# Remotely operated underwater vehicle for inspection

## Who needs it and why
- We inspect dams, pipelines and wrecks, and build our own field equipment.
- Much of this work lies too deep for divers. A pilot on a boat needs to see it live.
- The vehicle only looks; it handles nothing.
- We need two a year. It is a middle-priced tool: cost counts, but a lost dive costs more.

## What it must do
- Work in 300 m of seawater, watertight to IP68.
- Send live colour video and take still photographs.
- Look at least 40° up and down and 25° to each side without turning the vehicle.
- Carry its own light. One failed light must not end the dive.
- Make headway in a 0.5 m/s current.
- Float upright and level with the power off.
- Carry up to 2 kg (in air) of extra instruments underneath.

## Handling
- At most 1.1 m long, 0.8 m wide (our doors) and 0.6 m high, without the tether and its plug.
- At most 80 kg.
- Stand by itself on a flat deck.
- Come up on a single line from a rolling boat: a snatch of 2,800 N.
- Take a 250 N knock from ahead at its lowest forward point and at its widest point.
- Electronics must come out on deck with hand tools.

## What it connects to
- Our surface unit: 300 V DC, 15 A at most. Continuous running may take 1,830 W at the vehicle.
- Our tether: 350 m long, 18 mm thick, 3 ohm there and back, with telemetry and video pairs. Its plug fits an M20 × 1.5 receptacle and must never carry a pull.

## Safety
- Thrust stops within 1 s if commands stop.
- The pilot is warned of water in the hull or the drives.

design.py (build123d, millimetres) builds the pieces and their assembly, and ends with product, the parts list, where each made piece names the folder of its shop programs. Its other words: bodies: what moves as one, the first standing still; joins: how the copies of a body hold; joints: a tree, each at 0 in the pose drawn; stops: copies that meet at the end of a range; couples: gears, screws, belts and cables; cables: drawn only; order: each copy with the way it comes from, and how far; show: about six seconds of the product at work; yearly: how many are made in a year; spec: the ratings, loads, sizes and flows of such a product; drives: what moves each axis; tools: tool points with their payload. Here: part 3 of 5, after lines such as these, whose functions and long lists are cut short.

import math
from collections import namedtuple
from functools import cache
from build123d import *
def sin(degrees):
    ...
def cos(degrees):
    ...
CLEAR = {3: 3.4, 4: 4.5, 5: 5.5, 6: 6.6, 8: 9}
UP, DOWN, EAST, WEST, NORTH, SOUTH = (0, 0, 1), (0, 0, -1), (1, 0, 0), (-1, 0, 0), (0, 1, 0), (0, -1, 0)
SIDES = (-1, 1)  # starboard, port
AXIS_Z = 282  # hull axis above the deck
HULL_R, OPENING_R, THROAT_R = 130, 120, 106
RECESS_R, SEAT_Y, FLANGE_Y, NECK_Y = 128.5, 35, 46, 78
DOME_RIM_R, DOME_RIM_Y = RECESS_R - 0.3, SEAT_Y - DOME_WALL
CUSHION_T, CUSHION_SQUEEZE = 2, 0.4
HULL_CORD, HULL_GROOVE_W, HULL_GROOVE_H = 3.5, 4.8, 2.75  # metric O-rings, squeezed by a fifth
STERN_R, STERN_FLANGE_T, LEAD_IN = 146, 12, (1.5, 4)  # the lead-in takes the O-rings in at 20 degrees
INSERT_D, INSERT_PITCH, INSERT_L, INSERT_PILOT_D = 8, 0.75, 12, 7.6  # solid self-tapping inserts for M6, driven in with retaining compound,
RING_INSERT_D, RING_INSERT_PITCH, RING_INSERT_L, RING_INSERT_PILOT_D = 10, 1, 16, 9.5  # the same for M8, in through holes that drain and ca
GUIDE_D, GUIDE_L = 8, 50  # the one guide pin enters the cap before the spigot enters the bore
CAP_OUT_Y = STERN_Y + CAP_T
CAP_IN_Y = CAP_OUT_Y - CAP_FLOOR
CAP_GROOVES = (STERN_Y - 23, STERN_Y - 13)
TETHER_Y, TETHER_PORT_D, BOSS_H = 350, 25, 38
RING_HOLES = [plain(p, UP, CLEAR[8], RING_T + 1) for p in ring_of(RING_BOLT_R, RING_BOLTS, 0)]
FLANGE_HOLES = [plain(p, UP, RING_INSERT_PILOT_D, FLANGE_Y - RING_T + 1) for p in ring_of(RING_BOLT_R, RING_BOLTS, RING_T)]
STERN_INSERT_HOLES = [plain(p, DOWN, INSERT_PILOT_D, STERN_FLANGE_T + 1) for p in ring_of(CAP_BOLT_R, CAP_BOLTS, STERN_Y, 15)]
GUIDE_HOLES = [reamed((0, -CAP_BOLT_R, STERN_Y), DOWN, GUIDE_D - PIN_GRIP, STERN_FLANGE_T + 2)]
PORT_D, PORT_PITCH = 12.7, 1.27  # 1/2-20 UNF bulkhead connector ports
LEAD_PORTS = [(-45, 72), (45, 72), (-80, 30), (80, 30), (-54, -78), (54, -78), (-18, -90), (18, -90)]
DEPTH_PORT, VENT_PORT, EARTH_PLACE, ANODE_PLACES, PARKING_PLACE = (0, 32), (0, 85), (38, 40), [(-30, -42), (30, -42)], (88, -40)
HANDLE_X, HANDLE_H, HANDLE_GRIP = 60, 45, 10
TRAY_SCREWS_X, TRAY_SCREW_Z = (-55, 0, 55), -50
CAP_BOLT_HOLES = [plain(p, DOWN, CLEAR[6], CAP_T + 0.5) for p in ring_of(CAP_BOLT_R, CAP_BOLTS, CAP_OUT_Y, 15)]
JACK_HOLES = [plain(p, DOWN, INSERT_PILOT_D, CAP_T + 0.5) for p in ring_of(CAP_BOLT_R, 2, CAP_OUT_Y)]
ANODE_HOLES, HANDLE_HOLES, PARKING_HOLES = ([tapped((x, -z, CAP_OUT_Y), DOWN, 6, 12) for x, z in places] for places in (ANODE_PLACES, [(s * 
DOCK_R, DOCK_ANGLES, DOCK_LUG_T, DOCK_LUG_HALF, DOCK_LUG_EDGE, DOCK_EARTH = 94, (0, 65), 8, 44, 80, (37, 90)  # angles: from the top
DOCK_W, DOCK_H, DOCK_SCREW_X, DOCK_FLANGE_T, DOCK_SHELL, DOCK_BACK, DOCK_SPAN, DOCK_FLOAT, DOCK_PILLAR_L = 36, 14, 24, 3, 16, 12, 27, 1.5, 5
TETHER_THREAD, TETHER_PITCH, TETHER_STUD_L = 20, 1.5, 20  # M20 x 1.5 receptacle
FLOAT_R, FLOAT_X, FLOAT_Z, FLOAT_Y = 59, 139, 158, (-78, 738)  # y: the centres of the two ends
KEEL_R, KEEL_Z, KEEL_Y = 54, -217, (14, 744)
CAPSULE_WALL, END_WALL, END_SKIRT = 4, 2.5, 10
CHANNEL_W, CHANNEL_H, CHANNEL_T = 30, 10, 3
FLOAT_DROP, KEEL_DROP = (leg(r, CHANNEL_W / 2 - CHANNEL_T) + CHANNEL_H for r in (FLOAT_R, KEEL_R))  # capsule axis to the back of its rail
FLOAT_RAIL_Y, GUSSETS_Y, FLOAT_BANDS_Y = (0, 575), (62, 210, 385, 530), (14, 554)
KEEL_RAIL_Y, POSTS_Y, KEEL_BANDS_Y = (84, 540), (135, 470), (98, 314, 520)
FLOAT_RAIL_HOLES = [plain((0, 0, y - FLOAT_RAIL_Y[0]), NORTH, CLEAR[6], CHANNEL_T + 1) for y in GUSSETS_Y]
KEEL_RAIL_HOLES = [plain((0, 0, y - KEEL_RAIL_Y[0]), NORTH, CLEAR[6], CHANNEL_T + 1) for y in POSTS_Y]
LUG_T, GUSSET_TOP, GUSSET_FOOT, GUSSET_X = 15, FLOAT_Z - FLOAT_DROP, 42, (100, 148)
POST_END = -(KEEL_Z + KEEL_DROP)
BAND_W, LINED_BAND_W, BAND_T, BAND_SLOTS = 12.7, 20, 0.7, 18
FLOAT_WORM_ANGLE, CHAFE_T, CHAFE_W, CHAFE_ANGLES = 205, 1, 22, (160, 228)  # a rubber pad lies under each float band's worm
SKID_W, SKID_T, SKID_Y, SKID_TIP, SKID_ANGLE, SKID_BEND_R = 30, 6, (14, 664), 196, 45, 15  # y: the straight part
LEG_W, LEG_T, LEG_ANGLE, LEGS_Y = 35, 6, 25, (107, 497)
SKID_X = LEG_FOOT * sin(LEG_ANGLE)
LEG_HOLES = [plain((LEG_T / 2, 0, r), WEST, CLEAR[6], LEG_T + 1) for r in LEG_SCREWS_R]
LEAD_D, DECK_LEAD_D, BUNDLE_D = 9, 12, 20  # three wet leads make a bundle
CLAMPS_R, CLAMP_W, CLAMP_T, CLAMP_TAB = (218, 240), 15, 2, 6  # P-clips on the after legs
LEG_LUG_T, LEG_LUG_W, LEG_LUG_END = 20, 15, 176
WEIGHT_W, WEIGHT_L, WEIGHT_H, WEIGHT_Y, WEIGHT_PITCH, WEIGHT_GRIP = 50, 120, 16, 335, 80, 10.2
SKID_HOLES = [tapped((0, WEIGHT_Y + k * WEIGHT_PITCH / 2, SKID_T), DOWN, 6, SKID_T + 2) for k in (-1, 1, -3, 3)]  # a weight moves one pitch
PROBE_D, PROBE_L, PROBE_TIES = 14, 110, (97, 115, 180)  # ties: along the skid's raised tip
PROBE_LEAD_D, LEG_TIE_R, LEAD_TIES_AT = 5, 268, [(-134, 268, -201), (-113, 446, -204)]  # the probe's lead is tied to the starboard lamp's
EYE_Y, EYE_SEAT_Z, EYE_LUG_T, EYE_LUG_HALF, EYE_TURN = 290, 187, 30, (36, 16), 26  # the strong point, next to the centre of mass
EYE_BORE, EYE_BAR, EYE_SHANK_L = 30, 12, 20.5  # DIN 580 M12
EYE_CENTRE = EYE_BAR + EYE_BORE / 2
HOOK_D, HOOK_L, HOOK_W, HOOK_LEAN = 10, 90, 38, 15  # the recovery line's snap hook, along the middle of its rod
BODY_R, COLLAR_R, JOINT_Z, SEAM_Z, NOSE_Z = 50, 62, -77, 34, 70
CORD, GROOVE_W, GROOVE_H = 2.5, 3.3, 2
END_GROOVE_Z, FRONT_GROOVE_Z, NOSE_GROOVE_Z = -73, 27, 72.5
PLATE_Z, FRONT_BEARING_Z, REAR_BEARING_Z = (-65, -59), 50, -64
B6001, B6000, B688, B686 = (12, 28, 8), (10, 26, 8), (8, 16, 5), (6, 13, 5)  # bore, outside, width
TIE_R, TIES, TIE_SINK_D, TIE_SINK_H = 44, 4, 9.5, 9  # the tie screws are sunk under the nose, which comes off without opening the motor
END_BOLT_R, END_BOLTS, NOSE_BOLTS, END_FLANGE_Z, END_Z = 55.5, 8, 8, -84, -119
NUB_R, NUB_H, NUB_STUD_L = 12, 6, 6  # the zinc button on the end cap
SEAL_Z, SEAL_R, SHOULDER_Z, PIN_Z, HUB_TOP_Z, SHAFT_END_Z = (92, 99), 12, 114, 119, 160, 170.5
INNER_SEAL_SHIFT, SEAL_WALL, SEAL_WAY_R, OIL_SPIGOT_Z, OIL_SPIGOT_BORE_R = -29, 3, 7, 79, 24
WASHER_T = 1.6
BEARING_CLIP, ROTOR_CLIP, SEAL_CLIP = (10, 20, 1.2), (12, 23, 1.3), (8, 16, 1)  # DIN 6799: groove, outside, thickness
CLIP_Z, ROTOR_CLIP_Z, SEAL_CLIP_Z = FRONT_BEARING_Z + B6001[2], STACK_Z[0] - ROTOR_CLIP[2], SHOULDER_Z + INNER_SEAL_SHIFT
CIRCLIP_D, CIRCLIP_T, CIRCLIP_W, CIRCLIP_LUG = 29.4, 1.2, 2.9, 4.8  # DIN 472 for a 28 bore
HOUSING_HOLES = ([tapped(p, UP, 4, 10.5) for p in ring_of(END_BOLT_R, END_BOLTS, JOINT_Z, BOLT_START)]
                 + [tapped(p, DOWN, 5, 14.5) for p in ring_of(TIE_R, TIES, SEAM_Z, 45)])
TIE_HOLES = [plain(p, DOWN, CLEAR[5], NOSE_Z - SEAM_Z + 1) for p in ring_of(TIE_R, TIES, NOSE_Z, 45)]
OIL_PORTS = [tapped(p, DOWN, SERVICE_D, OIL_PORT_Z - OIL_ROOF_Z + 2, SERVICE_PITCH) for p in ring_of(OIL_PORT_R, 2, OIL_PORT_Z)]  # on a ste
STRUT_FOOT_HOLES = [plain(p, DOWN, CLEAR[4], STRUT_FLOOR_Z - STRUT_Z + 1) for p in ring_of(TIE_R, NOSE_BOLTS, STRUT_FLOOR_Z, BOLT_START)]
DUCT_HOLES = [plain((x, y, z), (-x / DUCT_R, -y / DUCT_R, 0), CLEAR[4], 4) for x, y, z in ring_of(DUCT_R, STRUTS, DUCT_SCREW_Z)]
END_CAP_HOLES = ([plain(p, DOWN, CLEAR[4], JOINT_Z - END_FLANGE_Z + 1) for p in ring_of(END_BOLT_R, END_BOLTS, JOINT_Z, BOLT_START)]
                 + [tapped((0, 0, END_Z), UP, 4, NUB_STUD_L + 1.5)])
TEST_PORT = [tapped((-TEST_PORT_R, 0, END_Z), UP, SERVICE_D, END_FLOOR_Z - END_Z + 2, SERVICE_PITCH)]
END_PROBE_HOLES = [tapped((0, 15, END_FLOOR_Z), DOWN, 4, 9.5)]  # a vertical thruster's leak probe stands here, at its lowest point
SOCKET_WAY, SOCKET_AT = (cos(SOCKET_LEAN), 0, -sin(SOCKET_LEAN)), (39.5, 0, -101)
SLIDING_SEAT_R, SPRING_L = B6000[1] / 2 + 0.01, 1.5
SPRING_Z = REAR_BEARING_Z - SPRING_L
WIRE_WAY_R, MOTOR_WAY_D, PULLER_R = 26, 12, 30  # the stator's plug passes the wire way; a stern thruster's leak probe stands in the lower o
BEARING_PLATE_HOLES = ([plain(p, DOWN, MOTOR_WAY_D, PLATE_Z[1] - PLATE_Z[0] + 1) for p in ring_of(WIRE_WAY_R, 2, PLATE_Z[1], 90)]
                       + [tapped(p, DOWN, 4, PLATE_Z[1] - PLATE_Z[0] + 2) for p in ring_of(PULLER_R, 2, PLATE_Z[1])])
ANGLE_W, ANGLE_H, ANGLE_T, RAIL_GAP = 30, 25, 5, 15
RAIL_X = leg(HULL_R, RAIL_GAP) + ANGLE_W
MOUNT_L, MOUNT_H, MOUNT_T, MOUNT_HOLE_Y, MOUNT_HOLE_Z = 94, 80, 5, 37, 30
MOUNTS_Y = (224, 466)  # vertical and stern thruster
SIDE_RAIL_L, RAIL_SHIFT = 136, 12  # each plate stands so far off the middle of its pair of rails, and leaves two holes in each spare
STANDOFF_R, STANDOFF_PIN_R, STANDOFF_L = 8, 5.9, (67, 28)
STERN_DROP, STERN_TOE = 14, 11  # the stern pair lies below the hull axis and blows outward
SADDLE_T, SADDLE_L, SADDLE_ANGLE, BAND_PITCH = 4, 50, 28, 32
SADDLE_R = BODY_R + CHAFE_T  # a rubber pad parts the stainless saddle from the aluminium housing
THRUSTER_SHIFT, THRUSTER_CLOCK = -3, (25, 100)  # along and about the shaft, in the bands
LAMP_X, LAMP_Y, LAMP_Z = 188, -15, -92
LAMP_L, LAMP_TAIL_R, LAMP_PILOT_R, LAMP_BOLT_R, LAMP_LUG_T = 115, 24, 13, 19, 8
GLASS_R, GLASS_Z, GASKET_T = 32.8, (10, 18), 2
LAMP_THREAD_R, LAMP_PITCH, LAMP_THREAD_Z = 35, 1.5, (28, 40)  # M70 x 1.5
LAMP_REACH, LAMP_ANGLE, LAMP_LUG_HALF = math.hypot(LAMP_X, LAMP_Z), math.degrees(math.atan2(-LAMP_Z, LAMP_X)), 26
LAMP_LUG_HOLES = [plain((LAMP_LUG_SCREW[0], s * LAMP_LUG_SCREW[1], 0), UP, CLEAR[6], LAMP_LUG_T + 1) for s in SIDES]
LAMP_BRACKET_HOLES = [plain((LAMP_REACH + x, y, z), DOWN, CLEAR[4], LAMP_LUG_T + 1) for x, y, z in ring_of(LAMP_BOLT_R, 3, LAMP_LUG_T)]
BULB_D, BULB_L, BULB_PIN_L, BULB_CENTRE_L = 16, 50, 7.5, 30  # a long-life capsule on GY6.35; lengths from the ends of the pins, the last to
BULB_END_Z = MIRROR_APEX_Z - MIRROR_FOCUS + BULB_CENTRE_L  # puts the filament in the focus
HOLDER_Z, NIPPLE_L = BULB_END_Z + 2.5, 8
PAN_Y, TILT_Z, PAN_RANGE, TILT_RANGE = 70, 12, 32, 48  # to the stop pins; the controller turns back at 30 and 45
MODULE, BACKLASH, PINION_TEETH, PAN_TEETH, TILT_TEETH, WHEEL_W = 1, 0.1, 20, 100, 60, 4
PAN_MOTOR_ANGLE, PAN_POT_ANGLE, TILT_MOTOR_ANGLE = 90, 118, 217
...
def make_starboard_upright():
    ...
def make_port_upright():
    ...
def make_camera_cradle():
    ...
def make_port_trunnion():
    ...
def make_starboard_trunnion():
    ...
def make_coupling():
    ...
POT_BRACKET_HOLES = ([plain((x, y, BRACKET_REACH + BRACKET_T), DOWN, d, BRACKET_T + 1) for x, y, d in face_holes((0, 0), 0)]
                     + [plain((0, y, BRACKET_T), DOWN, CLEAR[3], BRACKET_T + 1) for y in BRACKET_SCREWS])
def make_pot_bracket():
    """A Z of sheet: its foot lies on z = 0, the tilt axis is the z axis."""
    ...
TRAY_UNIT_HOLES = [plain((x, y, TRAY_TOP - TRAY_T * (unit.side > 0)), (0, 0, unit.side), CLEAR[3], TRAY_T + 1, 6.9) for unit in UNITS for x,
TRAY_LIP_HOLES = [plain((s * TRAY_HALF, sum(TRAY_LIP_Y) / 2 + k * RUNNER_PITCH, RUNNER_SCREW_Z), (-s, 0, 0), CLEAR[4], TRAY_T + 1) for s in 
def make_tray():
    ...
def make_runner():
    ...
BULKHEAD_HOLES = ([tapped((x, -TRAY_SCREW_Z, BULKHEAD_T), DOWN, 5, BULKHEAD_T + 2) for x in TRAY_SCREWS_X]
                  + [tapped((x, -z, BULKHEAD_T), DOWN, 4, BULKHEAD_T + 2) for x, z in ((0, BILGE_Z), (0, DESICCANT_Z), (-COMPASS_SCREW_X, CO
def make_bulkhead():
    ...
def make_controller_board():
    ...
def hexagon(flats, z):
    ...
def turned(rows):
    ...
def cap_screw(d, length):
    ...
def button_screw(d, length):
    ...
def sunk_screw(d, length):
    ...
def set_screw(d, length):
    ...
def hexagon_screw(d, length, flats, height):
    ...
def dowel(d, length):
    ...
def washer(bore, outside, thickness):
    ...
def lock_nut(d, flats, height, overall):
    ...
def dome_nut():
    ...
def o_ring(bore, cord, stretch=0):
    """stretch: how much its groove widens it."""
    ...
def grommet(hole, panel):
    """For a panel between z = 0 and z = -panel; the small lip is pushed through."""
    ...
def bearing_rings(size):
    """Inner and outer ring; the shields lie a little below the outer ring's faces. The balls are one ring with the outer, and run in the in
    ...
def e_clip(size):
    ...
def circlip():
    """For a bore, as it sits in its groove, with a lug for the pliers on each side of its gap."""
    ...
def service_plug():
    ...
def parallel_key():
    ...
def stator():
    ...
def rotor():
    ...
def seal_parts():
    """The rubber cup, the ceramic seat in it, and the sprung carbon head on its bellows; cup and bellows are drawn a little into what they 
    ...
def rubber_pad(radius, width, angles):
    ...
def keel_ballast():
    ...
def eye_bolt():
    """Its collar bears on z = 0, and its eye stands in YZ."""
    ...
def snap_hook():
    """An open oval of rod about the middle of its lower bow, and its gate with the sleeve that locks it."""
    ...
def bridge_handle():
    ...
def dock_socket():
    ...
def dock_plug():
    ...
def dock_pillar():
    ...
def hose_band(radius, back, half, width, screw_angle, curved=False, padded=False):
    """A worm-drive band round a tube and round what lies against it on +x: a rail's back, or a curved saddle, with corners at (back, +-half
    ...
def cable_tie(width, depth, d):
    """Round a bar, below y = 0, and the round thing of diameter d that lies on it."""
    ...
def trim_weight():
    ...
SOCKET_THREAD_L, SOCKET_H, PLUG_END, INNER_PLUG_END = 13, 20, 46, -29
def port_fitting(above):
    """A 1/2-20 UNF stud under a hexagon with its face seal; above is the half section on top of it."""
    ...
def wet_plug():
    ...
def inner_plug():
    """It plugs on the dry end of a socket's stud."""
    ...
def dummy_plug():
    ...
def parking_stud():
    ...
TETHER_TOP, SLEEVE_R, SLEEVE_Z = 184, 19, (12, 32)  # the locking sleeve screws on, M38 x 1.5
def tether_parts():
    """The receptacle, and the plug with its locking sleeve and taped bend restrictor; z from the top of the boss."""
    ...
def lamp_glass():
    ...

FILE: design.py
def bulb_parts():
    """A GY6.35 halogen capsule on its two pins, and its holder."""
    tip, foot, r = BULB_END_Z - BULB_L, BULB_END_Z - BULB_PIN_L, BULB_D / 2
    with BuildSketch(Plane.XY.offset(foot)) as pins:
        with GridLocations(6.35, 0, 2, 1):
            Circle(1.25 / 2)
    with BuildPart() as bulb:
        revolve(section([(0, tip), (2, tip + 1), (r, tip + 6), (r, foot - 13), (r - 1, foot - 10), (r - 1, foot), (0, foot)]), Axis.Z)
        extrude(pins.sketch, BULB_PIN_L)
    with BuildPart() as holder:
        revolve(section([(0, foot), (8.5, foot, 0.5), (8.5, HOLDER_Z), (5, HOLDER_Z), (5, HOLDER_Z + NIPPLE_L, 0.5), (0, HOLDER_Z + NIPPLE_L)]), Axis.Z)
        extrude(pins.sketch, BULB_PIN_L + 0.5, mode=Mode.SUBTRACT)
    return bulb.part, holder.part


def face_mounted(radius, length):
    """The case of a gearmotor or potentiometer: its face on z = 0, with a pilot and two M3 holes."""
    with BuildPart() as case:
        revolve(section([(0, -length), (radius, -length, 1), (radius, 0, 0.3), (FACE_PILOT_D / 2, 0), (FACE_PILOT_D / 2, 2, 0.3), (SMALL_SHAFT_R + 0.03, 2), (SMALL_SHAFT_R + 0.03, -6), (0, -6)]), Axis.Z)
        with Locations(*[(s * FACE_SCREW_R, 0) for s in SIDES]):
            Hole(1.5, 6)
    return case.part


def small_shaft():
    with BuildPart() as shaft:
        revolve(section([(0, -6), (SMALL_SHAFT_R, -6), (SMALL_SHAFT_R, SMALL_SHAFT_L, 0.3), (0, SMALL_SHAFT_L)]), Axis.Z)
        with Locations((SMALL_SHAFT_R - 0.5, 0, 4)):
            Box(2, 6, SMALL_SHAFT_L, align=(Align.MIN, Align.CENTER, Align.MIN), mode=Mode.SUBTRACT)
    return shaft.part


def video_camera():
    """Its foot is on z = 0, with a 1/4-20 UNC socket."""
    with BuildPart() as camera:
        with Locations((0, sum(CAMERA_Y) / 2)):
            Box(CAMERA_W, CAMERA_Y[1] - CAMERA_Y[0], CAMERA_H, align=BASE)
        fillet(camera.edges().filter_by(Axis.Y), 3)
        front = Plane((0, CAMERA_Y[0], CAMERA_H / 2), z_dir=SOUTH)
        with Locations(front):
            add(turned([(0, 0), (LENS_R - 3, 0), (LENS_R - 3, 8), (LENS_R, 8), (LENS_R, 18), (LENS_R - 1, 18), (LENS_R - 1, 22), (LENS_R, 22), (LENS_R, LENS_L, 0.8),
                        (LENS_R - 3, LENS_L), (12, LENS_L - 5), (7, LENS_L - 3), (0, LENS_L - 2.2)]))
        with Locations((0, FOOT_SCREW_Y)):
            Hole(6.35 / 2, 7)
    return camera.part


def still_camera():
    """It hangs from z = 0; lens and flash look forward."""
    with BuildPart() as camera:
        with Locations((0, sum(STILL_Y) / 2, -STILL_H)):
            Box(STILL_W, STILL_Y[1] - STILL_Y[0], STILL_H, align=BASE)
        fillet(camera.edges().filter_by(Axis.Y), 3)
        with BuildSketch(Plane((0, STILL_Y[0], -STILL_H / 2), x_dir=EAST, z_dir=SOUTH)):
            with GridLocations(24, 0, 2, 1):
                RectangleRounded(19, 18, 4)
                Circle(6, mode=Mode.SUBTRACT)
        extrude(amount=-2, mode=Mode.SUBTRACT)
        with Locations(*STILL_SCREWS):
            Hole(1.5, 7)
    return camera.part


UNIT_THREAD = 8


def unit_case(unit):
    """An enclosed unit with M3 holes in its base, z = 0, and a plug-in terminal strip across each end of its top."""
    with BuildPart() as case:
        Box(unit.w, unit.l, unit.h - 8, align=BASE)
        fillet(case.edges().filter_by(Axis.Z), 2)
        with Locations(*[(0, s * (unit.l / 2 - 7), unit.h - 8) for s in SIDES]):
            Box(unit.w - 6, 10, 8, align=BASE)
        with Locations(*unit.screws):
            Hole(1.5, UNIT_THREAD)
    return case.part


def fan_cooled(unit):
    """Its two fans draw air in at the forward end and blow it out aft."""
    with BuildPart() as case:
        add(unit_case(unit))
        with BuildSketch(*(Plane((0, s * unit.l / 2, (unit.h - 8) / 2), x_dir=EAST, z_dir=(0, s, 0)) for s in SIDES)):
            with GridLocations(unit.w / 2, 0, 2, 1):
                Circle(18)
                Circle(7, mode=Mode.SUBTRACT)
        extrude(amount=-4, mode=Mode.SUBTRACT)
    return case.part


def leak_probe():
    return turned([(0, -8), (2, -8, 0.4), (2, 0), (7, 0), (7, 4, 0.5), (5, 4), (5, 3), (3, 3), (3, 5, 0.5), (0, 5)])


def ring_terminal():
    with BuildPart() as lug:
        with BuildSketch():
            Circle(4)
            Rectangle(14, 4, align=(Align.MIN, Align.CENTER))
            Circle(2.15, mode=Mode.SUBTRACT)
        extrude(amount=TERMINAL_T)
        with BuildSketch(Plane((7, 0, 2.2), z_dir=EAST)):
            Circle(2)
        extrude(amount=8)
    return lug.part


def clamp_eye(d):
    """The middle of a P-clip's loop, from its screw."""
    return CLAMP_TAB + CLAMP_T + d / 2, 0, CLAMP_T + d / 2


def p_clip(d):
    x, _, z = clamp_eye(d)
    with BuildPart() as clip:
        with BuildSketch(Plane.XZ):
            with Locations((-CLAMP_TAB, 0)):
                Rectangle(x + CLAMP_TAB - 1, CLAMP_T, align=Align.MIN)
            with Locations((x, z)):
                Circle(z - 0.1)
                Circle(d / 2, mode=Mode.SUBTRACT)
        extrude(amount=CLAMP_W / 2, both=True)
        Hole(CLEAR[5] / 2)
    return clip.part


def snap_clip(d):
    """A P-clip that is open on top, where the lead is pushed in."""
    with BuildPart() as clip:
        add(p_clip(d))
        with Locations(clamp_eye(d)):
            Box(0.8 * d, 2 * CLAMP_W, d, align=BASE, mode=Mode.SUBTRACT)
    return clip.part


def compass():
    with BuildPart() as case:
        Box(44, 30, 3, align=BASE)
        Box(22, 30, 16, align=BASE)
        with Locations(*[(s * COMPASS_SCREW_X, 0) for s in SIDES]):
            Hole(CLEAR[4] / 2)
    return case.part


def board_pillar():
    with BuildPart() as pillar:
        extrude(hexagon(5.5, 0), BOARD_LIFT)
        Hole(1.5)
    return pillar.part


# ================================================================ places

AXIS = Pos(0, 0, AXIS_Z)
AFT = Rot(-90, 0, 0)  # lays a piece's z along the hull
HULL = AXIS * AFT
HEAD = AXIS * Pos(0, PAN_Y, 0)
TILT = HEAD * Pos(0, 0, TILT_Z)


def frame(origin, z_dir, x_dir=None):
    return Plane(origin, x_dir=x_dir, z_dir=z_dir).location


def heads(place, holes, lift=0):
    """A screw's place at the mouth of each hole, lift above it."""
    return [place * frame(h.at, -Vector(h.along)) * Pos(0, 0, lift) for h in holes]


def flat_lug(side, y, thickness, x_dir, y_dir):
    """A lug cut across the hull, centred on y. Its x and y lie along the given (outboard, up) directions."""
    x, up = (Vector(side * a, 0, b) for a, b in (x_dir, y_dir))
    return AXIS * frame((0, y, 0), x.cross(up), x) * Pos(0, 0, -thickness / 2)


def radial(side, angle):
    """Outward from the hull axis, at angle from straight down."""
    return Vector(side * sin(angle), 0, -cos(angle))


# Thrusters 1 to 4: starboard and port vertical, starboard and port stern.
STATIONS = [(kind, side) for kind in (0, 1) for side in SIDES]
MOUNTS = [AXIS * frame((s * RAIL_X, MOUNTS_Y[k], 0), (s, 0, 0), (0, s, 0)) for k, s in STATIONS]
# A standoff's z runs outboard, and its x along the thruster's shaft.
STANDOFFS = [AXIS * frame((s * (RAIL_X + MOUNT_T), MOUNTS_Y[k], -k * STERN_DROP), (s * cos(k * STERN_TOE), -sin(k * STERN_TOE), 0), (UP, (s * sin(STERN_TOE), cos(STERN_TOE), 0))[k])
             for k, s in STATIONS]
SADDLES = [place * frame((0, 0, STANDOFF_L[k] + SADDLE_T + SADDLE_R), EAST, DOWN) for place, (k, s) in zip(STANDOFFS, STATIONS)]
THRUSTERS = [place * Pos(0, 0, THRUSTER_SHIFT) * Rot(0, 0, -s * THRUSTER_CLOCK[k]) for place, (k, s) in zip(SADDLES, STATIONS)]
MOUNT_BOLTS = [place * Pos(a * MOUNT_HOLE_Y, b * MOUNT_HOLE_Z, 0) for place in MOUNTS for b in SIDES for a in SIDES]
BAND_PLACES = [place * Pos(0, 0, z) * Rot(90 + 90 * s, 0, 0) for place, (k, s) in zip(SADDLES, STATIONS) for z in (-BAND_PITCH / 2, BAND_PITCH / 2)]
THRUSTER_SOCKETS = [place * frame(SOCKET_AT, SOCKET_WAY) for place in THRUSTERS]
THRUSTER_PROBES = [heads(place, (END_PROBE_HOLES, BEARING_PLATE_HOLES[2:])[k])[0] for place, (k, s) in zip(THRUSTERS, STATIONS)]
SIDE_RAILS = [AXIS * frame((s * RAIL_X, y - end * RAIL_SHIFT, up * RAIL_GAP), (0, s * up, 0), (-s, 0, 0)) for s in SIDES for end, y in zip(SIDES, MOUNTS_Y) for up in SIDES]
GUSSETS = [flat_lug(s, y, LUG_T, (1, 0), (0, 1)) for s in SIDES for y in GUSSETS_Y]
POSTS = [flat_lug(1, y, LUG_T, (0, -1), (1, 0)) for y in POSTS_Y]
LEG_LUGS = [flat_lug(s, y, LEG_LUG_T, (sin(LEG_ANGLE), -cos(LEG_ANGLE)), (-cos(LEG_ANGLE), -sin(LEG_ANGLE))) for s in SIDES for y in LEGS_Y]
LEGS = [AXIS * frame((0, y, 0), radial(s, LEG_ANGLE), radial(s, LEG_ANGLE + 90)) for s in SIDES for y in LEGS_Y]
SKIDS = [Pos(s * SKID_X, 0, 0) for s in SIDES]
PROBE = SKIDS[0] * SKID_RISE.location * frame((0, 0, 0), EAST, SOUTH) * Rot(0, 0, 180)  # z along the raised tip, y off its face
LAMPS = [AXIS * frame((s * LAMP_X, LAMP_Y, LAMP_Z), NORTH, radial(s, 90 - LAMP_ANGLE)) for s in SIDES]
LAMP_BRACKETS = [place * Pos(-LAMP_REACH, 0, LAMP_L) for place in LAMPS]
LAMP_LUGS = [place * Pos(0, 0, -LAMP_LUG_T) for place in LAMP_BRACKETS]
LAMP_SOCKETS = [place * Pos(0, 0, LAMP_L + LAMP_LUG_T + 1) for place in LAMPS]
BOW_LUGS = [flat_lug(s, PAN_Y + BOW_LUG_BACK - BOW_LUG_T / 2, BOW_LUG_T, (1, 0), (0, 1)) for s in SIDES]
FLOATS = [AXIS * frame((s * FLOAT_X, 0, FLOAT_Z), NORTH, DOWN) for s in SIDES]
KEEL = AXIS * frame((0, 0, KEEL_Z), NORTH, UP)
FLOAT_RAILS = [AXIS * frame((s * FLOAT_X, FLOAT_RAIL_Y[0], GUSSET_TOP), NORTH, WEST) for s in SIDES]
KEEL_RAIL = AXIS * frame((0, KEEL_RAIL_Y[0], -POST_END), NORTH, EAST)
BUNDLE_CLAMPS = [place * frame((LEG_T / 2, 0, CLAMPS_R[0]), EAST, DOWN) for place in LEGS[1::2]]
DECK_CLAMP = LEGS[3] * frame((LEG_T / 2, 0, CLAMPS_R[1]), EAST, UP)
# The tether's dock and the head's: z runs aft and y away from the hull axis.
DOCK_PLUGS = [AXIS * frame((0, y - DOCK_FLANGE_T, 0), NORTH, (-cos(a), 0, sin(a))) * Pos(0, DOCK_R) for y, a in zip((CAP_IN_Y - DOCK_PILLAR_L, TRAY_Y[0] - BULKHEAD_T), DOCK_ANGLES)]
DOCK_SOCKETS = [place * Pos(0, 0, -DOCK_SPAN) for place in DOCK_PLUGS]
DOCK_LUGS = [place * Pos(0, -DOCK_R, z) for place, z in zip(DOCK_SOCKETS, (-DOCK_LUG_T, DOCK_FLANGE_T))]
DOCK_PILLARS = [AXIS * frame((s * DOCK_SCREW_X, CAP_IN_Y, DOCK_R), SOUTH) for s in SIDES]
EARTH_WASHER_T, TERMINAL_T = 0.5, 0.8
EARTHS = [AXIS * frame((EARTH_PLACE[0], CAP_IN_Y, EARTH_PLACE[1]), SOUTH, (-1, 0, 1)), DOCK_LUGS[0] * Pos(*DOCK_EARTH, DOCK_LUG_T) * Rot(0, 0, -20)]  # on the cap and on the tube
EYE = AXIS * Pos(0, EYE_Y, EYE_SEAT_Z) * Rot(0, 0, -EYE_TURN)
HOOK = EYE * Pos(0, 0, EYE_CENTRE + (EYE_BORE - HOOK_D + HOOK_W) / 2 - 0.05) * Rot(0, HOOK_LEAN, 0)
FERRULE = AXIS * Pos(0, 311, 311)
TETHER = AXIS * Pos(0, TETHER_Y, HULL_R + BOSS_H)
CAP_SOCKETS = [HULL * Pos(x, -z, CAP_OUT_Y) for x, z in LEAD_PORTS]
FLOAT_TUBES = [place * Pos(0, 0, FLOAT_Y[0] + END_SKIRT) for place in FLOATS]
KEEL_TUBE = KEEL * Pos(0, 0, KEEL_Y[0] + END_SKIRT)
FLIP = Rot(180, 0, 0)
FLOAT_BANDS = [place * Pos(0, 0, y) * FLIP for place in FLOATS for y in FLOAT_BANDS_Y]
FLOAT_BANDS[1] *= FLIP  # the after starboard band has its worm inboard
LEG_TIE = LEGS[0] * Pos(0, -LEG_W / 2, LEG_TIE_R) * FLIP  # z up the leg, y off its forward edge
LEAD_TIES = [AXIS * frame(at, NORTH, UP) for at in LEAD_TIES_AT]

PLATFORM = HEAD * Pos(0, 0, PLATFORM_BOTTOM)
PAN_WHEEL_PLACE = PLATFORM * Pos(0, 0, -WHEEL_W)
PAN_BEARINGS = [HEAD * Pos(0, 0, BLOCK_TOP - depth) for depth in (BLOCK_SEAT_H, B688[2])]
UPRIGHTS = [TILT * frame((x, 0, 0), (s, 0, 0), (0, s, 0)) for s, x in zip(SIDES, UPRIGHTS_X)]
CRADLE = TILT * frame((0, 0, -CRADLE_DROP), SOUTH, EAST)
HARNESS_CLAMP = HEAD * frame((*HARNESS_SCREW, SHELF_Z + DRIVE_PLATE_T), UP, NORTH)
TILT_WHEEL_PLACE = TILT * frame((CRADLE_W / 2, 0, 0), EAST, NORTH)
BRACKET = UPRIGHTS[0] * Pos(0, 0, UPRIGHT_T)
COUPLING_PLACE = TILT * frame((-COUPLING_X, 0, 0), WEST, UP)
# The faces of the pan motor, the tilt motor, the pan potentiometer and the tilt potentiometer; z runs out along the shaft.
FACES = [HEAD * Pos(*PAN_MOTOR, SHELF_Z) * Rot(0, 0, 90), UPRIGHTS[1] * frame((*TILT_MOTOR, MOTOR_SEAT_T), DOWN, NORTH),
         HEAD * Pos(*PAN_POT, SHELF_Z) * Rot(0, 0, 90), TILT * frame((TILT_POT_X, 0, 0), EAST, NORTH)]
FACE_PLATE_T = (DRIVE_PLATE_T, MOTOR_SEAT_T, DRIVE_PLATE_T, BRACKET_T)


def meshing(angle, wheel_teeth):
    """How far a pinion that stands at angle round its wheel is turned, so that a gap meets the wheel's tooth; its set screw looks away from the wheel."""
    pitch = 360 / PINION_TEETH
    return angle + (180 - pitch / 2 + angle * wheel_teeth / PINION_TEETH) % pitch


SHAFTS = [FACES[0] * Rot(0, 0, meshing(PAN_MOTOR_ANGLE, PAN_TEETH) - 90), FACES[1] * Rot(0, 0, 90 - meshing(TILT_MOTOR_ANGLE, TILT_TEETH)),
          FACES[2] * Rot(0, 0, meshing(PAN_POT_ANGLE, PAN_TEETH) - 90), FACES[3] * Rot(0, 0, 90)]

BULKHEAD_PLACE = HULL * Pos(0, 0, TRAY_Y[0] - BULKHEAD_T)
BILGE_PROBE = AXIS * frame((0, TRAY_Y[0], BILGE_Z), NORTH, EAST)
COMPASS = AXIS * frame((0, TRAY_Y[0], COMPASS_Z), NORTH, EAST)
PILLARS = [AXIS * Pos(x, BOARD_Y + y, TRAY_TOP) for x, y in BOARD_HOLES]
RUNNERS = [AXIS * frame((s * TRAY_HALF, sum(TRAY_LIP_Y) / 2, 0), (0, -s, 0), (s, 0, 0)) for s in SIDES]


def on_tray(x, y, side):
    """On the tray's upper (1) or lower (-1) face, looking away from it."""
    return AXIS * frame((x, y, TRAY_TOP - TRAY_T * (side < 0)), (0, 0, side), (side, 0, 0))


def places_of(unit):
    return [on_tray(x, y, unit.side) for x, y in unit.places]


O_RINGS = {"Dome O-ring": (246, HULL_CORD), "Stern O-ring": (238, HULL_CORD), "Front O-ring": (67, CORD), "Nose O-ring": (55, CORD), "End O-ring": (77, CORD), "Lamp O-ring": (59, CORD)}

if __name__ == "__main__":
    ring_screw, tie_screw, m6x20, m5x25, m5x12, m4x16, m4x12, m4x10, m3x10 = (cap_screw(*size) for size in ((8, 35), (5, 40), (6, 20), (5, 25), (5, 12), (4, 16), (4, 12), (4, 10), (3, 10)))
    washer_8, washer_6, nut_6 = washer(8.4, 16, WASHER_T), washer(6.4, 12, WASHER_T), lock_nut(6, 10, 5.2, 7)
    inner_6001, outer_6001 = bearing_rings(B6001)
    inner_6000, outer_6000 = bearing_rings(B6000)
    inner_688, outer_688 = bearing_rings(B688)
    inner_686, outer_686 = bearing_rings(B686)
    seal_cup, seal_seat, seal_head = seal_parts()
    receptacle, tether_plug = tether_parts()
    bulb, bulb_holder = bulb_parts()
    hook, hook_gate = snap_hook()
    each = lambda places, piece: [place * piece for place in places]
    in_thrusters = lambda piece, *heights: [place * Pos(0, 0, z) * piece for place in THRUSTERS for z in heights or (0,)]
    in_lamps = lambda piece, z=0: [place * Pos(0, 0, z) * piece for place in LAMPS]
    screws = lambda places, holes, piece, lift=0: [spot * piece for place in places for spot in heads(place, holes, lift)]
    small_ring_z = GROOVE_W / 2
    assembly = Compound(children=[
        HULL * make_hull_tube(),  # Hull tube-1
        HULL * make_bow_flange(),  # Bow flange-1
        HULL * make_stern_flange(),  # Stern flange-1
        *each(DOCK_LUGS, make_dock_lug()),  # Dock lug
        AXIS * Pos(0, TETHER_Y, HULL_R) * make_tether_boss(),  # Tether boss-1
        *each(SIDE_RAILS, make_side_rail()),  # Side rail
        *each(GUSSETS, make_float_gusset()),  # Float gusset
        *each(POSTS, make_keel_post()),  # Keel post
        *each(LEG_LUGS, make_leg_lug()),  # Leg lug
        *each(LAMP_LUGS, make_lamp_lug()),  # Lamp lug
        *each(BOW_LUGS, make_bow_lug()),  # Bow lug
        flat_lug(1, EYE_Y, EYE_LUG_T, (1, 0), (0, 1)) * make_lifting_lug(),  # Lifting lug-1
        HULL * make_foot_ring(),  # Foot ring-1
        HULL * Pos(0, 0, SEAT_Y + HULL_GROOVE_H / 2) * o_ring(*O_RINGS["Dome O-ring"]),  # Dome O-ring-1
        HULL * make_dome(),  # Dome-1
        HULL * Pos(0, 0, DOME_RIM_Y - CUSHION_T) * make_dome_cushion(),  # Dome cushion-1
        HULL * make_dome_ring(),  # Dome ring-1
        *screws([HULL], FLANGE_HOLES, washer(8, RING_INSERT_D, RING_INSERT_L), -RING_INSERT_L),  # Ring insert
        *screws([HULL], RING_HOLES, washer_8),  # Ring washer
        *screws([HULL], RING_HOLES, ring_screw, WASHER_T),  # Ring screw
        HULL * make_stern_cap(),  # Stern cap-1
        *each([HULL * Pos(0, 0, y + HULL_GROOVE_W / 2) for y in CAP_GROOVES], o_ring(*O_RINGS["Stern O-ring"], 4.2)),  # Stern O-ring
        *screws([HULL], STERN_INSERT_HOLES + JACK_HOLES, washer(6, INSERT_D, INSERT_L), -INSERT_L),  # Thread insert
        *screws([HULL], GUIDE_HOLES, dowel(GUIDE_D, GUIDE_L), -STERN_FLANGE_T),  # Guide pin
        *screws([HULL], CAP_BOLT_HOLES, washer_6),  # Stern washer
        *screws([HULL], CAP_BOLT_HOLES, hexagon_screw(6, 45, 10, 4), WASHER_T),  # Stern screw
        HULL * Pos(0, 0, CAP_OUT_Y) * bridge_handle(),  # Handle-1
        *screws([HULL], HANDLE_HOLES, m6x20, HANDLE_GRIP),  # Handle screw
        *screws([HULL], PARKING_HOLES, parking_stud()),  # Parking stud
        *screws([HULL], PARKING_HOLES, dummy_plug()),  # Dummy plug
        *each([place * Pos(0, 0, z) for place in EARTHS for z in (0, EARTH_WASHER_T + TERMINAL_T)], washer(4.3, 8, EARTH_WASHER_T)),  # Earth washer
        *each([place * Pos(0, 0, EARTH_WASHER_T) for place in EARTHS], ring_terminal()),  # Earth terminal
        *each([place * Pos(0, 0, 2 * EARTH_WASHER_T + TERMINAL_T) for place in EARTHS], m4x10),  # Earth screw
        *each(DOCK_SOCKETS, dock_socket()),  # Dock socket
        *each(DOCK_PLUGS, dock_plug()),  # Dock plug
        *each(DOCK_PILLARS, dock_pillar()),  # Dock pillar
        *each([place * Pos(s * DOCK_SCREW_X, 0) for place in (DOCK_SOCKETS[0] * Pos(0, 0, DOCK_FLANGE_T), *(p * FLIP for p in (DOCK_SOCKETS[1], *DOCK_PLUGS))) for s in SIDES], m4x12),  # Dock screw
        *each(CAP_SOCKETS + THRUSTER_SOCKETS + LAMP_SOCKETS, port_fitting([(7.5, 1), (7.5, SOCKET_H, 0.5), (0, SOCKET_H)])),  # Socket
        *each(CAP_SOCKETS + THRUSTER_SOCKETS + LAMP_SOCKETS, wet_plug()),  # Plug
        *each(THRUSTER_SOCKETS + LAMP_SOCKETS, inner_plug()),  # Inner plug
        HULL * Pos(DEPTH_PORT[0], -DEPTH_PORT[1], CAP_OUT_Y) * port_fitting([(9, 1), (9, 24, 1), (1.5, 24), (1.5, 18), (0, 18)]),  # Depth transducer-1
        HULL * Pos(VENT_PORT[0], -VENT_PORT[1], CAP_OUT_Y) * port_fitting([(8, 1), (8, 14, 1.5), (0, 14)]),  # Vacuum plug-1
        *screws([HULL], ANODE_HOLES, turned([(3.3, 0), (24, 0), (22, 14, 2), (6.5, 14), (6.5, 10), (3.3, 10)])),  # Anode
        *screws([HULL], ANODE_HOLES, m6x20, 10),  # Anode screw
        TETHER * receptacle,  # Tether receptacle-1
        TETHER * tether_plug,  # Tether plug-1
        EYE * eye_bolt(),  # Eye bolt-1
        HOOK * hook,  # Snap hook-1
        HOOK * hook_gate,  # Hook gate-1
        FERRULE * turned([(4, 0), (7, 0, 1), (7, 14, 1), (4, 14)]),  # Ferrule-1
        *each(FLOAT_RAILS, make_float_rail()),  # Float rail
        KEEL_RAIL * make_keel_rail(),  # Keel rail-1
        *each([spot * FLIP * Pos(0, 0, CHANNEL_T) for place, holes in (*((p, FLOAT_RAIL_HOLES) for p in FLOAT_RAILS), (KEEL_RAIL, KEEL_RAIL_HOLES)) for spot in heads(place, holes)], button_screw(6, 12)),  # Rail screw
        *each(FLOAT_TUBES, make_float_tube()),  # Float tube
        *each([place * end for place in FLOATS for end in (Pos(0, 0, FLOAT_Y[0]), Pos(0, 0, FLOAT_Y[1]) * FLIP)], make_float_end()),  # Float end
        KEEL_TUBE * make_keel_tube(),  # Keel tube-1
        *each([KEEL * Pos(0, 0, KEEL_Y[0]), KEEL * Pos(0, 0, KEEL_Y[1]) * FLIP], make_keel_end()),  # Keel end
        KEEL * keel_ballast(),  # Keel ballast-1
        *each(FLOAT_BANDS, rubber_pad(FLOAT_R, CHAFE_W, CHAFE_ANGLES)),  # Chafe pad
        *each(FLOAT_BANDS, hose_band(FLOAT_R, FLOAT_DROP, CHANNEL_W / 2, BAND_W, FLOAT_WORM_ANGLE, padded=True)),  # Float band
        *each([KEEL * Pos(0, 0, y) for y in KEEL_BANDS_Y], hose_band(KEEL_R, KEEL_DROP, CHANNEL_W / 2, LINED_BAND_W, 100)),  # Keel band
        *each(SKIDS, make_skid()),  # Skid
        *each(LEGS[0::2], make_skid_leg()),  # Skid leg
        *each(LEGS[1::2], make_after_leg()),  # After leg
        *each(BUNDLE_CLAMPS, p_clip(BUNDLE_D)),  # Lead clamp
        DECK_CLAMP * snap_clip(DECK_LEAD_D),  # Deck lead clamp-1
        *each([place * Pos(0, 0, CLAMP_T) for place in (*BUNDLE_CLAMPS, DECK_CLAMP)], button_screw(5, 8)),  # Clamp screw
        *screws(LEGS, LEG_HOLES, m6x20),  # Leg screw
        *each([place * Pos(0, WEIGHT_Y, SKID_T) for place in SKIDS], trim_weight()),  # Trim weight
        *screws(SKIDS, SKID_HOLES[:2], cap_screw(6, 16), WEIGHT_GRIP),  # Weight screw
        PROBE * Pos(0, PROBE_D / 2, SKID_TIP - PROBE_L) * turned([(0, 0), (PROBE_D / 2, 0, 2), (PROBE_D / 2, PROBE_L - 4), (0, PROBE_L - 4)]),  # Temperature probe-1
        PROBE * Pos(0, PROBE_D / 2, SKID_TIP - 4) * turned([(0, 0), (PROBE_D / 2, 0), *((PROBE_D / 2 * cos(a), 8 + PROBE_D / 2 * sin(a)) for a in range(0, 90, 15)), (0, 8 + PROBE_D / 2)]),  # Probe tip-1
        *each([PROBE * Pos(0, 0, z) for z in PROBE_TIES], cable_tie(SKID_W, SKID_T, PROBE_D)),  # Cable tie
        LEG_TIE * cable_tie(LEG_T, LEG_W, PROBE_LEAD_D),  # Leg tie-1
        *each(MOUNTS[:2], make_side_plate()),  # Side plate
        *each(MOUNTS[2:], make_stern_plate()),  # Stern plate
        *each(STANDOFFS[:2], make_long_standoff()),  # Long standoff
        *each(STANDOFFS[2:], make_short_standoff()),  # Short standoff
        *each(SADDLES, make_thruster_saddle()),  # Thruster saddle

        *each(SADDLES, rubber_pad(BODY_R, SADDLE_L, (-SADDLE_ANGLE, SADDLE_ANGLE))),  # Saddle pad
        *each([place * Pos(0, 0, MOUNT_T) for place in MOUNT_BOLTS], button_screw(6, 20)),  # Mount screw
        *each([place * Pos(0, 0, -ANGLE_T) * FLIP for place in MOUNT_BOLTS], nut_6),  # Mount nut
        *each(BAND_PLACES, hose_band(BODY_R, (SADDLE_R + SADDLE_T) * cos(SADDLE_ANGLE), (SADDLE_R + SADDLE_T) * sin(SADDLE_ANGLE), BAND_W, 75, curved=True)),  # Thruster band
        *in_thrusters(make_motor_housing()),  # Motor housing
        *in_thrusters(stator()),  # Stator
        *in_thrusters(rotor()),  # Rotor
        *in_thrusters(parallel_key()),  # Rotor key
        *in_thrusters(make_propeller_shaft()),  # Propeller shaft
        *in_thrusters(inner_6001, FRONT_BEARING_Z),  # Thrust bearing inner
        *in_thrusters(outer_6001, FRONT_BEARING_Z),  # Thrust bearing outer
        *in_thrusters(inner_6000, REAR_BEARING_Z),  # Shaft bearing inner
        *in_thrusters(outer_6000, REAR_BEARING_Z),  # Shaft bearing outer
        *in_thrusters(circlip(), FRONT_BEARING_Z - CIRCLIP_T),  # Bearing circlip
        *in_thrusters(e_clip(BEARING_CLIP), CLIP_Z),  # Shaft clip
        *in_thrusters(e_clip(ROTOR_CLIP), ROTOR_CLIP_Z),  # Rotor clip
        *in_thrusters(make_front_housing()),  # Front housing
        *in_thrusters(o_ring(*O_RINGS["Front O-ring"], 0.5), FRONT_GROOVE_Z + small_ring_z),  # Front O-ring
        *in_thrusters(make_thruster_nose()),  # Thruster nose
        *in_thrusters(o_ring(*O_RINGS["Nose O-ring"], 0.5), NOSE_GROOVE_Z + small_ring_z),  # Nose O-ring
        *in_thrusters(seal_cup, INNER_SEAL_SHIFT, 0),  # Seal cup
        *in_thrusters(seal_seat, INNER_SEAL_SHIFT, 0),  # Seal seat
        *in_thrusters(seal_head, INNER_SEAL_SHIFT, 0),  # Seal head
        *in_thrusters(e_clip(SEAL_CLIP), SEAL_CLIP_Z),  # Seal clip
        *screws(THRUSTERS, OIL_PORTS, service_plug()),  # Oil plug
        *screws(THRUSTERS, TEST_PORT, service_plug()),  # Test plug
        *in_thrusters(make_strut_ring()),  # Strut ring
        *screws(THRUSTERS, TIE_HOLES, tie_screw, -TIE_SINK_H),  # Tie screw
        *screws(THRUSTERS, STRUT_FOOT_HOLES, cap_screw(4, 25)),  # Nose screw
        *in_thrusters(make_bearing_plate()),  # Bearing plate
        *in_thrusters(washer(20.6, 25.2, SPRING_L), SPRING_Z),  # Wave spring
        *screws(THRUSTERS, BEARING_PLATE_HOLES[:1], grommet(MOTOR_WAY_D, PLATE_Z[1] - PLATE_Z[0])),  # Motor grommet
        *in_thrusters(make_end_cap()),  # End cap
        *in_thrusters(o_ring(*O_RINGS["End O-ring"], 1), END_GROOVE_Z + small_ring_z),  # End O-ring
        *screws(THRUSTERS, HOUSING_HOLES[:END_BOLTS], button_screw(4, 16), JOINT_Z - END_FLANGE_Z),  # End screw
        *screws(THRUSTERS, END_CAP_HOLES[-1:], turned([(0, -NUB_STUD_L), (2, -NUB_STUD_L, 0.4), (2, 0), (NUB_R, 0), (NUB_R - 1, NUB_H, 1.5), (0, NUB_H)])),  # Thruster anode
        *in_thrusters(washer_8, SHOULDER_Z, HUB_TOP_Z),  # Propeller washer
        *each([place * frame((-10, 0, PIN_Z), EAST) for place in THRUSTERS], dowel(3, 20)),  # Drive pin
        *each(THRUSTERS[0::2], make_right_propeller()),  # Right propeller
        *each(THRUSTERS[1::2], make_left_propeller()),  # Left propeller
        *in_thrusters(dome_nut(), HUB_TOP_Z + WASHER_T),  # Propeller nut
        *each(THRUSTERS[:2], make_vertical_duct()),  # Vertical duct
        *each(THRUSTERS[2:], make_stern_duct()),  # Stern duct
        *screws(THRUSTERS, DUCT_HOLES, button_screw(4, 10)),  # Duct screw
        *in_lamps(make_lamp_body()),  # Lamp body
        *in_lamps(make_reflector()),  # Reflector
        *in_lamps(bulb_holder),  # Bulb holder
        *in_lamps(bulb),  # Bulb
        *in_lamps(o_ring(*O_RINGS["Lamp O-ring"]), GLASS_Z[1] + GROOVE_H / 2),  # Lamp O-ring
        *in_lamps(lamp_glass()),  # Lamp glass
        *in_lamps(make_lamp_gasket(), GLASS_Z[0] - GASKET_T),  # Lamp gasket
        *in_lamps(make_lamp_bezel()),  # Lamp bezel
        *each(LAMP_BRACKETS, make_lamp_bracket()),  # Lamp bracket
        *screws(LAMP_BRACKETS, LAMP_BRACKET_HOLES, m4x16),  # Lamp screw
        *screws(LAMP_LUGS, LAMP_LUG_HOLES, cap_screw(6, 25)),  # Lug screw
        *each([spot * Pos(0, 0, -2 * LAMP_LUG_T) * FLIP for place in LAMP_LUGS for spot in heads(place, LAMP_LUG_HOLES)], nut_6),  # Lug nut
        HEAD * make_pan_block(),  # Pan block-1
        *screws([HEAD], BLOCK_FACE_HOLES[:2], m5x25, BOW_LUG_T),  # Head screw
        *each([heads(HEAD, BLOCK_FACE_HOLES)[2], BILGE_PROBE, *THRUSTER_PROBES], leak_probe()),  # Leak probe
        heads(HEAD, BLOCK_FACE_HOLES, 8 + OUTER_SPACER_R + BLOCK_Y[0])[3] * set_screw(3, 8),  # Spacer screw-1
        *each(PAN_BEARINGS, inner_688),  # Pan bearing inner
        *each(PAN_BEARINGS, outer_688),  # Pan bearing outer
        PAN_BEARINGS[0] * Pos(0, 0, B688[2]) * make_bearing_spacer(),  # Bearing spacer-1
        PAN_BEARINGS[0] * Pos(0, 0, B688[2]) * make_inner_spacer(),  # Inner spacer-1
        HEAD * Pos(0, 0, PLATFORM_TOP) * make_pan_spindle(),  # Pan spindle-1
        PAN_BEARINGS[0] * FLIP * washer(5.3, 10, 1),  # Spindle washer-1
        PAN_BEARINGS[0] * FLIP * Pos(0, 0, 1) * button_screw(5, 10),  # Spindle screw-1
        PAN_WHEEL_PLACE * make_pan_wheel(),  # Pan wheel-1
        *screws([PAN_WHEEL_PLACE], PAN_WHEEL_HOLES, sunk_screw(3, 10)),  # Pan wheel screw
        *screws([PAN_WHEEL_PLACE], PAN_STOP_HOLES, dowel(STOP_D, PAN_STOP_L), -PAN_STOP_L),  # Pan stop
        *screws([HEAD], BLOCK_DOWEL_HOLES, dowel(DOWEL_D, DOWEL_L), DRIVE_PLATE_T - DOWEL_L),  # Plate dowel
        HEAD * Pos(0, 0, SHELF_Z) * make_pan_drive_plate(),  # Pan drive plate-1
        *screws([HEAD], BLOCK_TOP_HOLES, m4x10, DRIVE_PLATE_T),  # Drive plate screw
        HARNESS_CLAMP * p_clip(HARNESS_D),  # Harness clamp-1
        HARNESS_CLAMP * Pos(0, 0, CLAMP_T) * button_screw(5, 12),  # Harness screw-1
        HARNESS_CLAMP * Pos(0, 0, -DRIVE_PLATE_T) * FLIP * lock_nut(5, 8, 4.7, 6.2),  # Harness nut-1
        *each(FACES[:2], face_mounted(MOTOR_R, MOTOR_L)),  # Gearmotor
        *each(SHAFTS[:2], small_shaft()),  # Gearmotor shaft
        *each(FACES[2:], face_mounted(POT_R, POT_L)),  # Potentiometer
        *each(SHAFTS[2:], small_shaft()),  # Potentiometer shaft
        *each([place * Pos(s * FACE_SCREW_R, 0, t) for place, t in zip(FACES, FACE_PLATE_T) for s in SIDES], button_screw(3, 6)),  # Face screw
        *each(SHAFTS[:3], make_pinion()),  # Pinion
        *each([*(heads(place, PINION_HOLES)[0] for place in SHAFTS[:3]), heads(COUPLING_PLACE, COUPLING_HOLES, 0.5)[0], heads(COUPLING_PLACE, COUPLING_HOLES)[1]], set_screw(3, 4)),  # Set screw
        PLATFORM * make_platform(),  # Platform-1
        UPRIGHTS[0] * make_starboard_upright(),  # Starboard upright-1
        UPRIGHTS[1] * make_port_upright(),  # Port upright-1
        *screws([PLATFORM], PLATFORM_HOLES[1:5], sunk_screw(4, 16)),  # Upright screw
        *each(UPRIGHTS, inner_686),  # Tilt bearing inner
        *each(UPRIGHTS, outer_686),  # Tilt bearing outer
        CRADLE * make_camera_cradle(),  # Camera cradle-1
        *screws([CRADLE], TILT_STOP_HOLES, dowel(STOP_D, TILT_STOP_L), -CRADLE_T),  # Tilt stop
        TILT * frame((0, 0, 0), WEST) * make_starboard_trunnion(),  # Starboard trunnion-1
        TILT * frame((0, 0, 0), EAST) * make_port_trunnion(),  # Port trunnion-1
        TILT_WHEEL_PLACE * make_tilt_wheel(),  # Tilt wheel-1
        *screws([TILT_WHEEL_PLACE], TILT_WHEEL_HOLES, m3x10),  # Tilt wheel screw
        COUPLING_PLACE * make_coupling(),  # Coupling-1
        BRACKET * make_pot_bracket(),  # Pot bracket-1
        *screws([BRACKET], POT_BRACKET_HOLES[-2:], cap_screw(3, 8)),  # Bracket screw
        TILT * Pos(0, 0, CRADLE_T - CRADLE_DROP) * video_camera(),  # Video camera-1
        heads(CRADLE, CRADLE_HOLES)[1] * cap_screw(6.35, 11.1),  # Camera screw-1
        TILT * Pos(0, 0, -CRADLE_DROP) * still_camera(),  # Still camera-1
        *screws([CRADLE], CRADLE_HOLES[-2:], sunk_screw(3, 10)),  # Still camera screw
        AXIS * make_tray(),  # Tray-1
        *each(RUNNERS, make_runner()),  # Runner
        *screws([AXIS], TRAY_LIP_HOLES, button_screw(4, 16), RUNNER_T),  # Runner screw
        *each([spot * FLIP for spot in heads(AXIS, TRAY_LIP_HOLES, -TRAY_T)], lock_nut(4, 7, 3.2, 5)),  # Runner nut
        *each([on_tray(x, y, 1) for x, y in TRAY_WIRE_WAYS], grommet(WIRE_WAY_D, TRAY_T)),  # Tray grommet
        BULKHEAD_PLACE * make_bulkhead(),  # Bulkhead-1
        *each([AXIS * frame((x, TRAY_Y[1] - TRAY_T, TRAY_SCREW_Z), SOUTH) for x in TRAY_SCREWS_X], m5x12),  # Tray screw
        *each([AXIS * frame((x, TRAY_Y[0] + TRAY_T, TRAY_SCREW_Z), NORTH) for x in TRAY_SCREWS_X], washer(5.3, 10, 1)),  # Bulkhead washer
        *each([AXIS * frame((x, TRAY_Y[0] + TRAY_T + 1, TRAY_SCREW_Z), NORTH) for x in TRAY_SCREWS_X], cap_screw(5, 16)),  # Bulkhead screw
        *each(places_of(MAIN_CONVERTER), fan_cooled(MAIN_CONVERTER)),  # Main converter
        *each(places_of(SMALL_CONVERTER), unit_case(SMALL_CONVERTER)),  # Logic converter
        *each(places_of(VIDEO_DRIVER), unit_case(VIDEO_DRIVER)),  # Video driver
        *each(places_of(AMPLIFIER), unit_case(AMPLIFIER)),  # Amplifier
        *each(places_of(CONTACTOR), unit_case(CONTACTOR)),  # Contactor
        *each(places_of(LAMP_SWITCH), unit_case(LAMP_SWITCH)),  # Lamp switch
        *each(places_of(SELECTOR), unit_case(SELECTOR)),  # Line selector
        *each(places_of(FUSE_BLOCK), unit_case(FUSE_BLOCK)),  # Fuse block
        *screws([AXIS], TRAY_UNIT_HOLES, sunk_screw(3, 10)),  # Unit screw
        *each(PILLARS, board_pillar()),  # Board pillar
        AXIS * Pos(0, BOARD_Y, TRAY_TOP + BOARD_LIFT) * make_controller_board(),  # Controller board-1
        *each([place * spot for spot in (Pos(0, 0, -TRAY_T) * FLIP, Pos(0, 0, BOARD_LIFT + BOARD_T)) for place in PILLARS], button_screw(3, 6)),  # Board screw
        COMPASS * compass(),  # Compass-1
        heads(BULKHEAD_PLACE, BULKHEAD_HOLES)[-3] * turned([(0, -8), (2, -8, 0.4), (2, 0), (18, 0, 1), (18, 12, 1), (0, 12)]),  # Desiccant-1
        *screws([BULKHEAD_PLACE], BULKHEAD_HOLES[-2:], m4x12, 3),  # Compass screw
    ])


# ================================================================ product


def way(place, direction=UP):
    """A direction of a placed piece, in the product's frame."""
    return [round(v, 6) for v in (place * Pos(*direction)).position - place.position]


def spot(place, point=(0, 0, 0)):
    return [round(v, 3) for v in (place * Pos(*point)).position]


def run(name, count, group=0):
    """The names of count copies; group 1 gives the next count, and so on."""
    return [f"{name}-{group * count + k + 1}" for k in range(count)]


def put(names, direction=UP, travel=60):
    return {"put": [names] if isinstance(names, str) else names, "from": list(direction), "travel": travel}


def first(name):
    return {"put": [name]}


def group(name, steps, direction, travel):
    return [{"group": name, "steps": steps}, put("@" + name, direction, travel)]


def made(folder_name, material, finish, **more):
    return {"folder": folder_name, "material": material, "finish": finish, **more}


def bought(name, finish=None, material=None, grams=None, **more):
    return {"bought": name, **{k: v for k, v in dict(finish=finish, material=material, grams=grams).items() if v}, **more}


def thread(male, d, pitch, start, end):
    return {"male": male, "d": d, "pitch": pitch, "from": list(start), "to": list(end)}


ALUMINIUM, SHEET_ALUMINIUM, STAINLESS, BRASS = "aluminium 6061-T6", "aluminium 5052-H32", "stainless steel 316", "brass C360"
SKID_STEEL = "structural steel S355"
ORANGE, AMBER, YELLOW, RED, BLACK, STEEL, PALE = "#e8820c paint", "#f5a316 paint", "#fbc80e paint", "#c81e14 paint", "#15151a paint", "stainless steel", "aluminium"
MADE = {
    (ALUMINIUM, ORANGE): ["Hull tube", "Stern flange", "Stern cap", "Dock lug", "Side rail", "Float gusset", "Keel post", "Leg lug", "Lamp lug", "Bow lug", "Lifting lug", "Tether boss", "Float rail", "Keel rail"],
    (ALUMINIUM, AMBER): ["Bow flange", "Dome ring"],
    (ALUMINIUM, YELLOW): ["Float tube", "Keel tube"],
    (SHEET_ALUMINIUM, YELLOW): ["Float end", "Keel end"],
    (ALUMINIUM, RED): ["Motor housing", "Front housing", "End cap"],
    (ALUMINIUM, BLACK): ["Thruster nose", "Strut ring", "Vertical duct", "Stern duct", "Lamp body", "Lamp bezel", "Lamp bracket", "Camera cradle"],
    (ALUMINIUM, PALE): ["Bearing plate", "Reflector", "Pan block", "Pan drive plate", "Platform", "Starboard upright", "Port upright", "Bearing spacer", "Inner spacer"],
    (SHEET_ALUMINIUM, PALE): ["Tray", "Pot bracket"],
    (SKID_STEEL, BLACK): ["Skid", "Skid leg", "After leg"],
    (STAINLESS, STEEL): ["Side plate", "Stern plate", "Long standoff", "Short standoff", "Thruster saddle", "Propeller shaft", "Pan spindle",
                         "Starboard trunnion", "Port trunnion", "Pinion"],
    (BRASS, "brass"): ["Pan wheel", "Tilt wheel", "Coupling"],
    ("acrylic", "clear"): ["Dome"],
    ("rubber CR", "black rubber"): ["Dome cushion"],
    ("silicone", "#e2501a rubber"): ["Lamp gasket"],
    ("PA12", "#d8321c plastic"): ["Right propeller", "Left propeller"],
    ("acetal (POM)", "black plastic"): ["Bulkhead", "Runner"],
    ("acetal (POM)", "#f5a316 plastic"): ["Foot ring"],
    ("FR4", "green plastic"): ["Controller board"],
}
# All in A4 stainless. A screw without a lock nut is set with medium threadlocker, which also keeps the sea out of its thread; the earth screws have serrated washers,
# and those in acetal or on the camera head go in dry. The ring and stern screws, which are opened for service, run in inserts with silicone grease, which does not craze acrylic.
# The inserts' compound has cured before the dome comes near it.
SCREWS = {"Ring screw": "ISO4762 M8x35", "Ring washer": "ISO7089 M8", "Stern screw": "ISO4017 M6x45", "Stern washer": "ISO7089 M6", "Guide pin": "ISO2338 8x50",
          "Handle screw": "ISO4762 M6x20", "Anode screw": "ISO4762 M6x20", "Earth screw": "ISO4762 M4x10", "Dock screw": "ISO4762 M4x12", "Lug screw": "ISO4762 M6x25",
          "Lug nut": "ISO7040 M6", "Pan stop": "ISO2338 4x10", "Tilt stop": "ISO2338 4x16", "Plate dowel": "ISO2338 3x10", "Runner screw": "ISO7380 M4x16", "Runner nut": "ISO10511 M4",
          "Rail screw": "ISO7380 M6x12", "Leg screw": "ISO4762 M6x20", "Weight screw": "ISO4762 M6x16", "Clamp screw": "ISO7380 M5x8", "Mount screw": "ISO7380 M6x20",
          "Mount nut": "ISO7040 M6", "Shaft clip": "DIN6799 10", "Rotor clip": "DIN6799 12", "Seal clip": "DIN6799 8",
          "Tie screw": "ISO4762 M5x40", "Nose screw": "ISO4762 M4x25", "End screw": "ISO7380 M4x16",
          "Propeller washer": "ISO7089 M8", "Drive pin": "ISO2338 3x20", "Duct screw": "ISO7380 M4x10", "Lamp screw": "ISO4762 M4x16", "Head screw": "ISO4762 M5x25",
          "Spindle washer": "ISO7089 M5", "Spindle screw": "ISO7380 M5x10", "Spacer screw": "ISO4026 M3x8", "Pan wheel screw": "ISO10642 M3x10",
          "Drive plate screw": "ISO4762 M4x10", "Harness screw": "ISO7380 M5x12", "Harness nut": "ISO7040 M5",
          "Face screw": "ISO7380 M3x6", "Set screw": "ISO4026 M3x4", "Upright screw": "ISO10642 M4x16",
          "Tilt wheel screw": "ISO4762 M3x10", "Bracket screw": "ISO4762 M3x8", "Still camera screw": "ISO10642 M3x10", "Tray screw": "ISO4762 M5x12",
          "Bulkhead screw": "ISO4762 M5x16", "Bulkhead washer": "ISO7089 M5", "Unit screw": "ISO10642 M3x10", "Board screw": "ISO7380 M3x6", "Compass screw": "ISO4762 M4x12"}
STUD = [thread(True, PORT_D, PORT_PITCH, (0, 0, 0), (0, 0, -SOCKET_THREAD_L))]
FACE_THREADS = [thread(False, 3, 0.5, (s * FACE_SCREW_R, 0, 0), (s * FACE_SCREW_R, 0, -6)) for s in SIDES]
MOTOR = "frameless brushless motor kit 76 x 50, 48 V 300 W, 0.16 N m/A, 0.4 ohm, 1.2 N m at 2400 rpm, with Hall sensors and winding thermistor"
SEAL = "mechanical face seal for a 10 mm shaft, carbon on ceramic, NBR, 45 bar"
GEARMOTOR = "DC gear motor 25 mm, 12 V 2 W, 298:1, 0.3 N m at 15 rpm"
POTENTIOMETER = "servo potentiometer 10k, 340 degrees"
TETHER_CONNECTOR = "underwater tether connector M20 x 1.5, 10 pins, 600 V 20 A, keyed, with face seal and bend restrictor"
WET_CONNECTOR = "wet-mate bulkhead connector 1/2-20 UNF, 12 pins, 300 V 15 A, keyed, with face seal and inner plug"
DUMMY_PLUG = "dummy plug for a wet-mate connector, on its M6 parking stud"
SNAP_HOOK = "locking snap hook 100 x 10, A4, 350 kg"
PROBE_NAME = "sea temperature probe 14 mm, NTC 10k, 500 m"
LAMP_THREAD = (2 * LAMP_THREAD_R, LAMP_PITCH, *((0, 0, z) for z in LAMP_THREAD_Z))
SLEEVE_THREAD = (2 * SLEEVE_R, TETHER_PITCH, *((0, 0, z) for z in SLEEVE_Z))


def tray_unit(name, unit, grams, finish="#3a3d44 paint"):
    return bought(name, finish, "aluminium", grams, threads=[thread(False, 3, 0.5, (x, y, 0), (x, y, UNIT_THREAD)) for x, y in unit.screws])


pieces = {name: made(name.lower().replace(" ", "_"), material, finish) for (material, finish), names in MADE.items() for name in names}
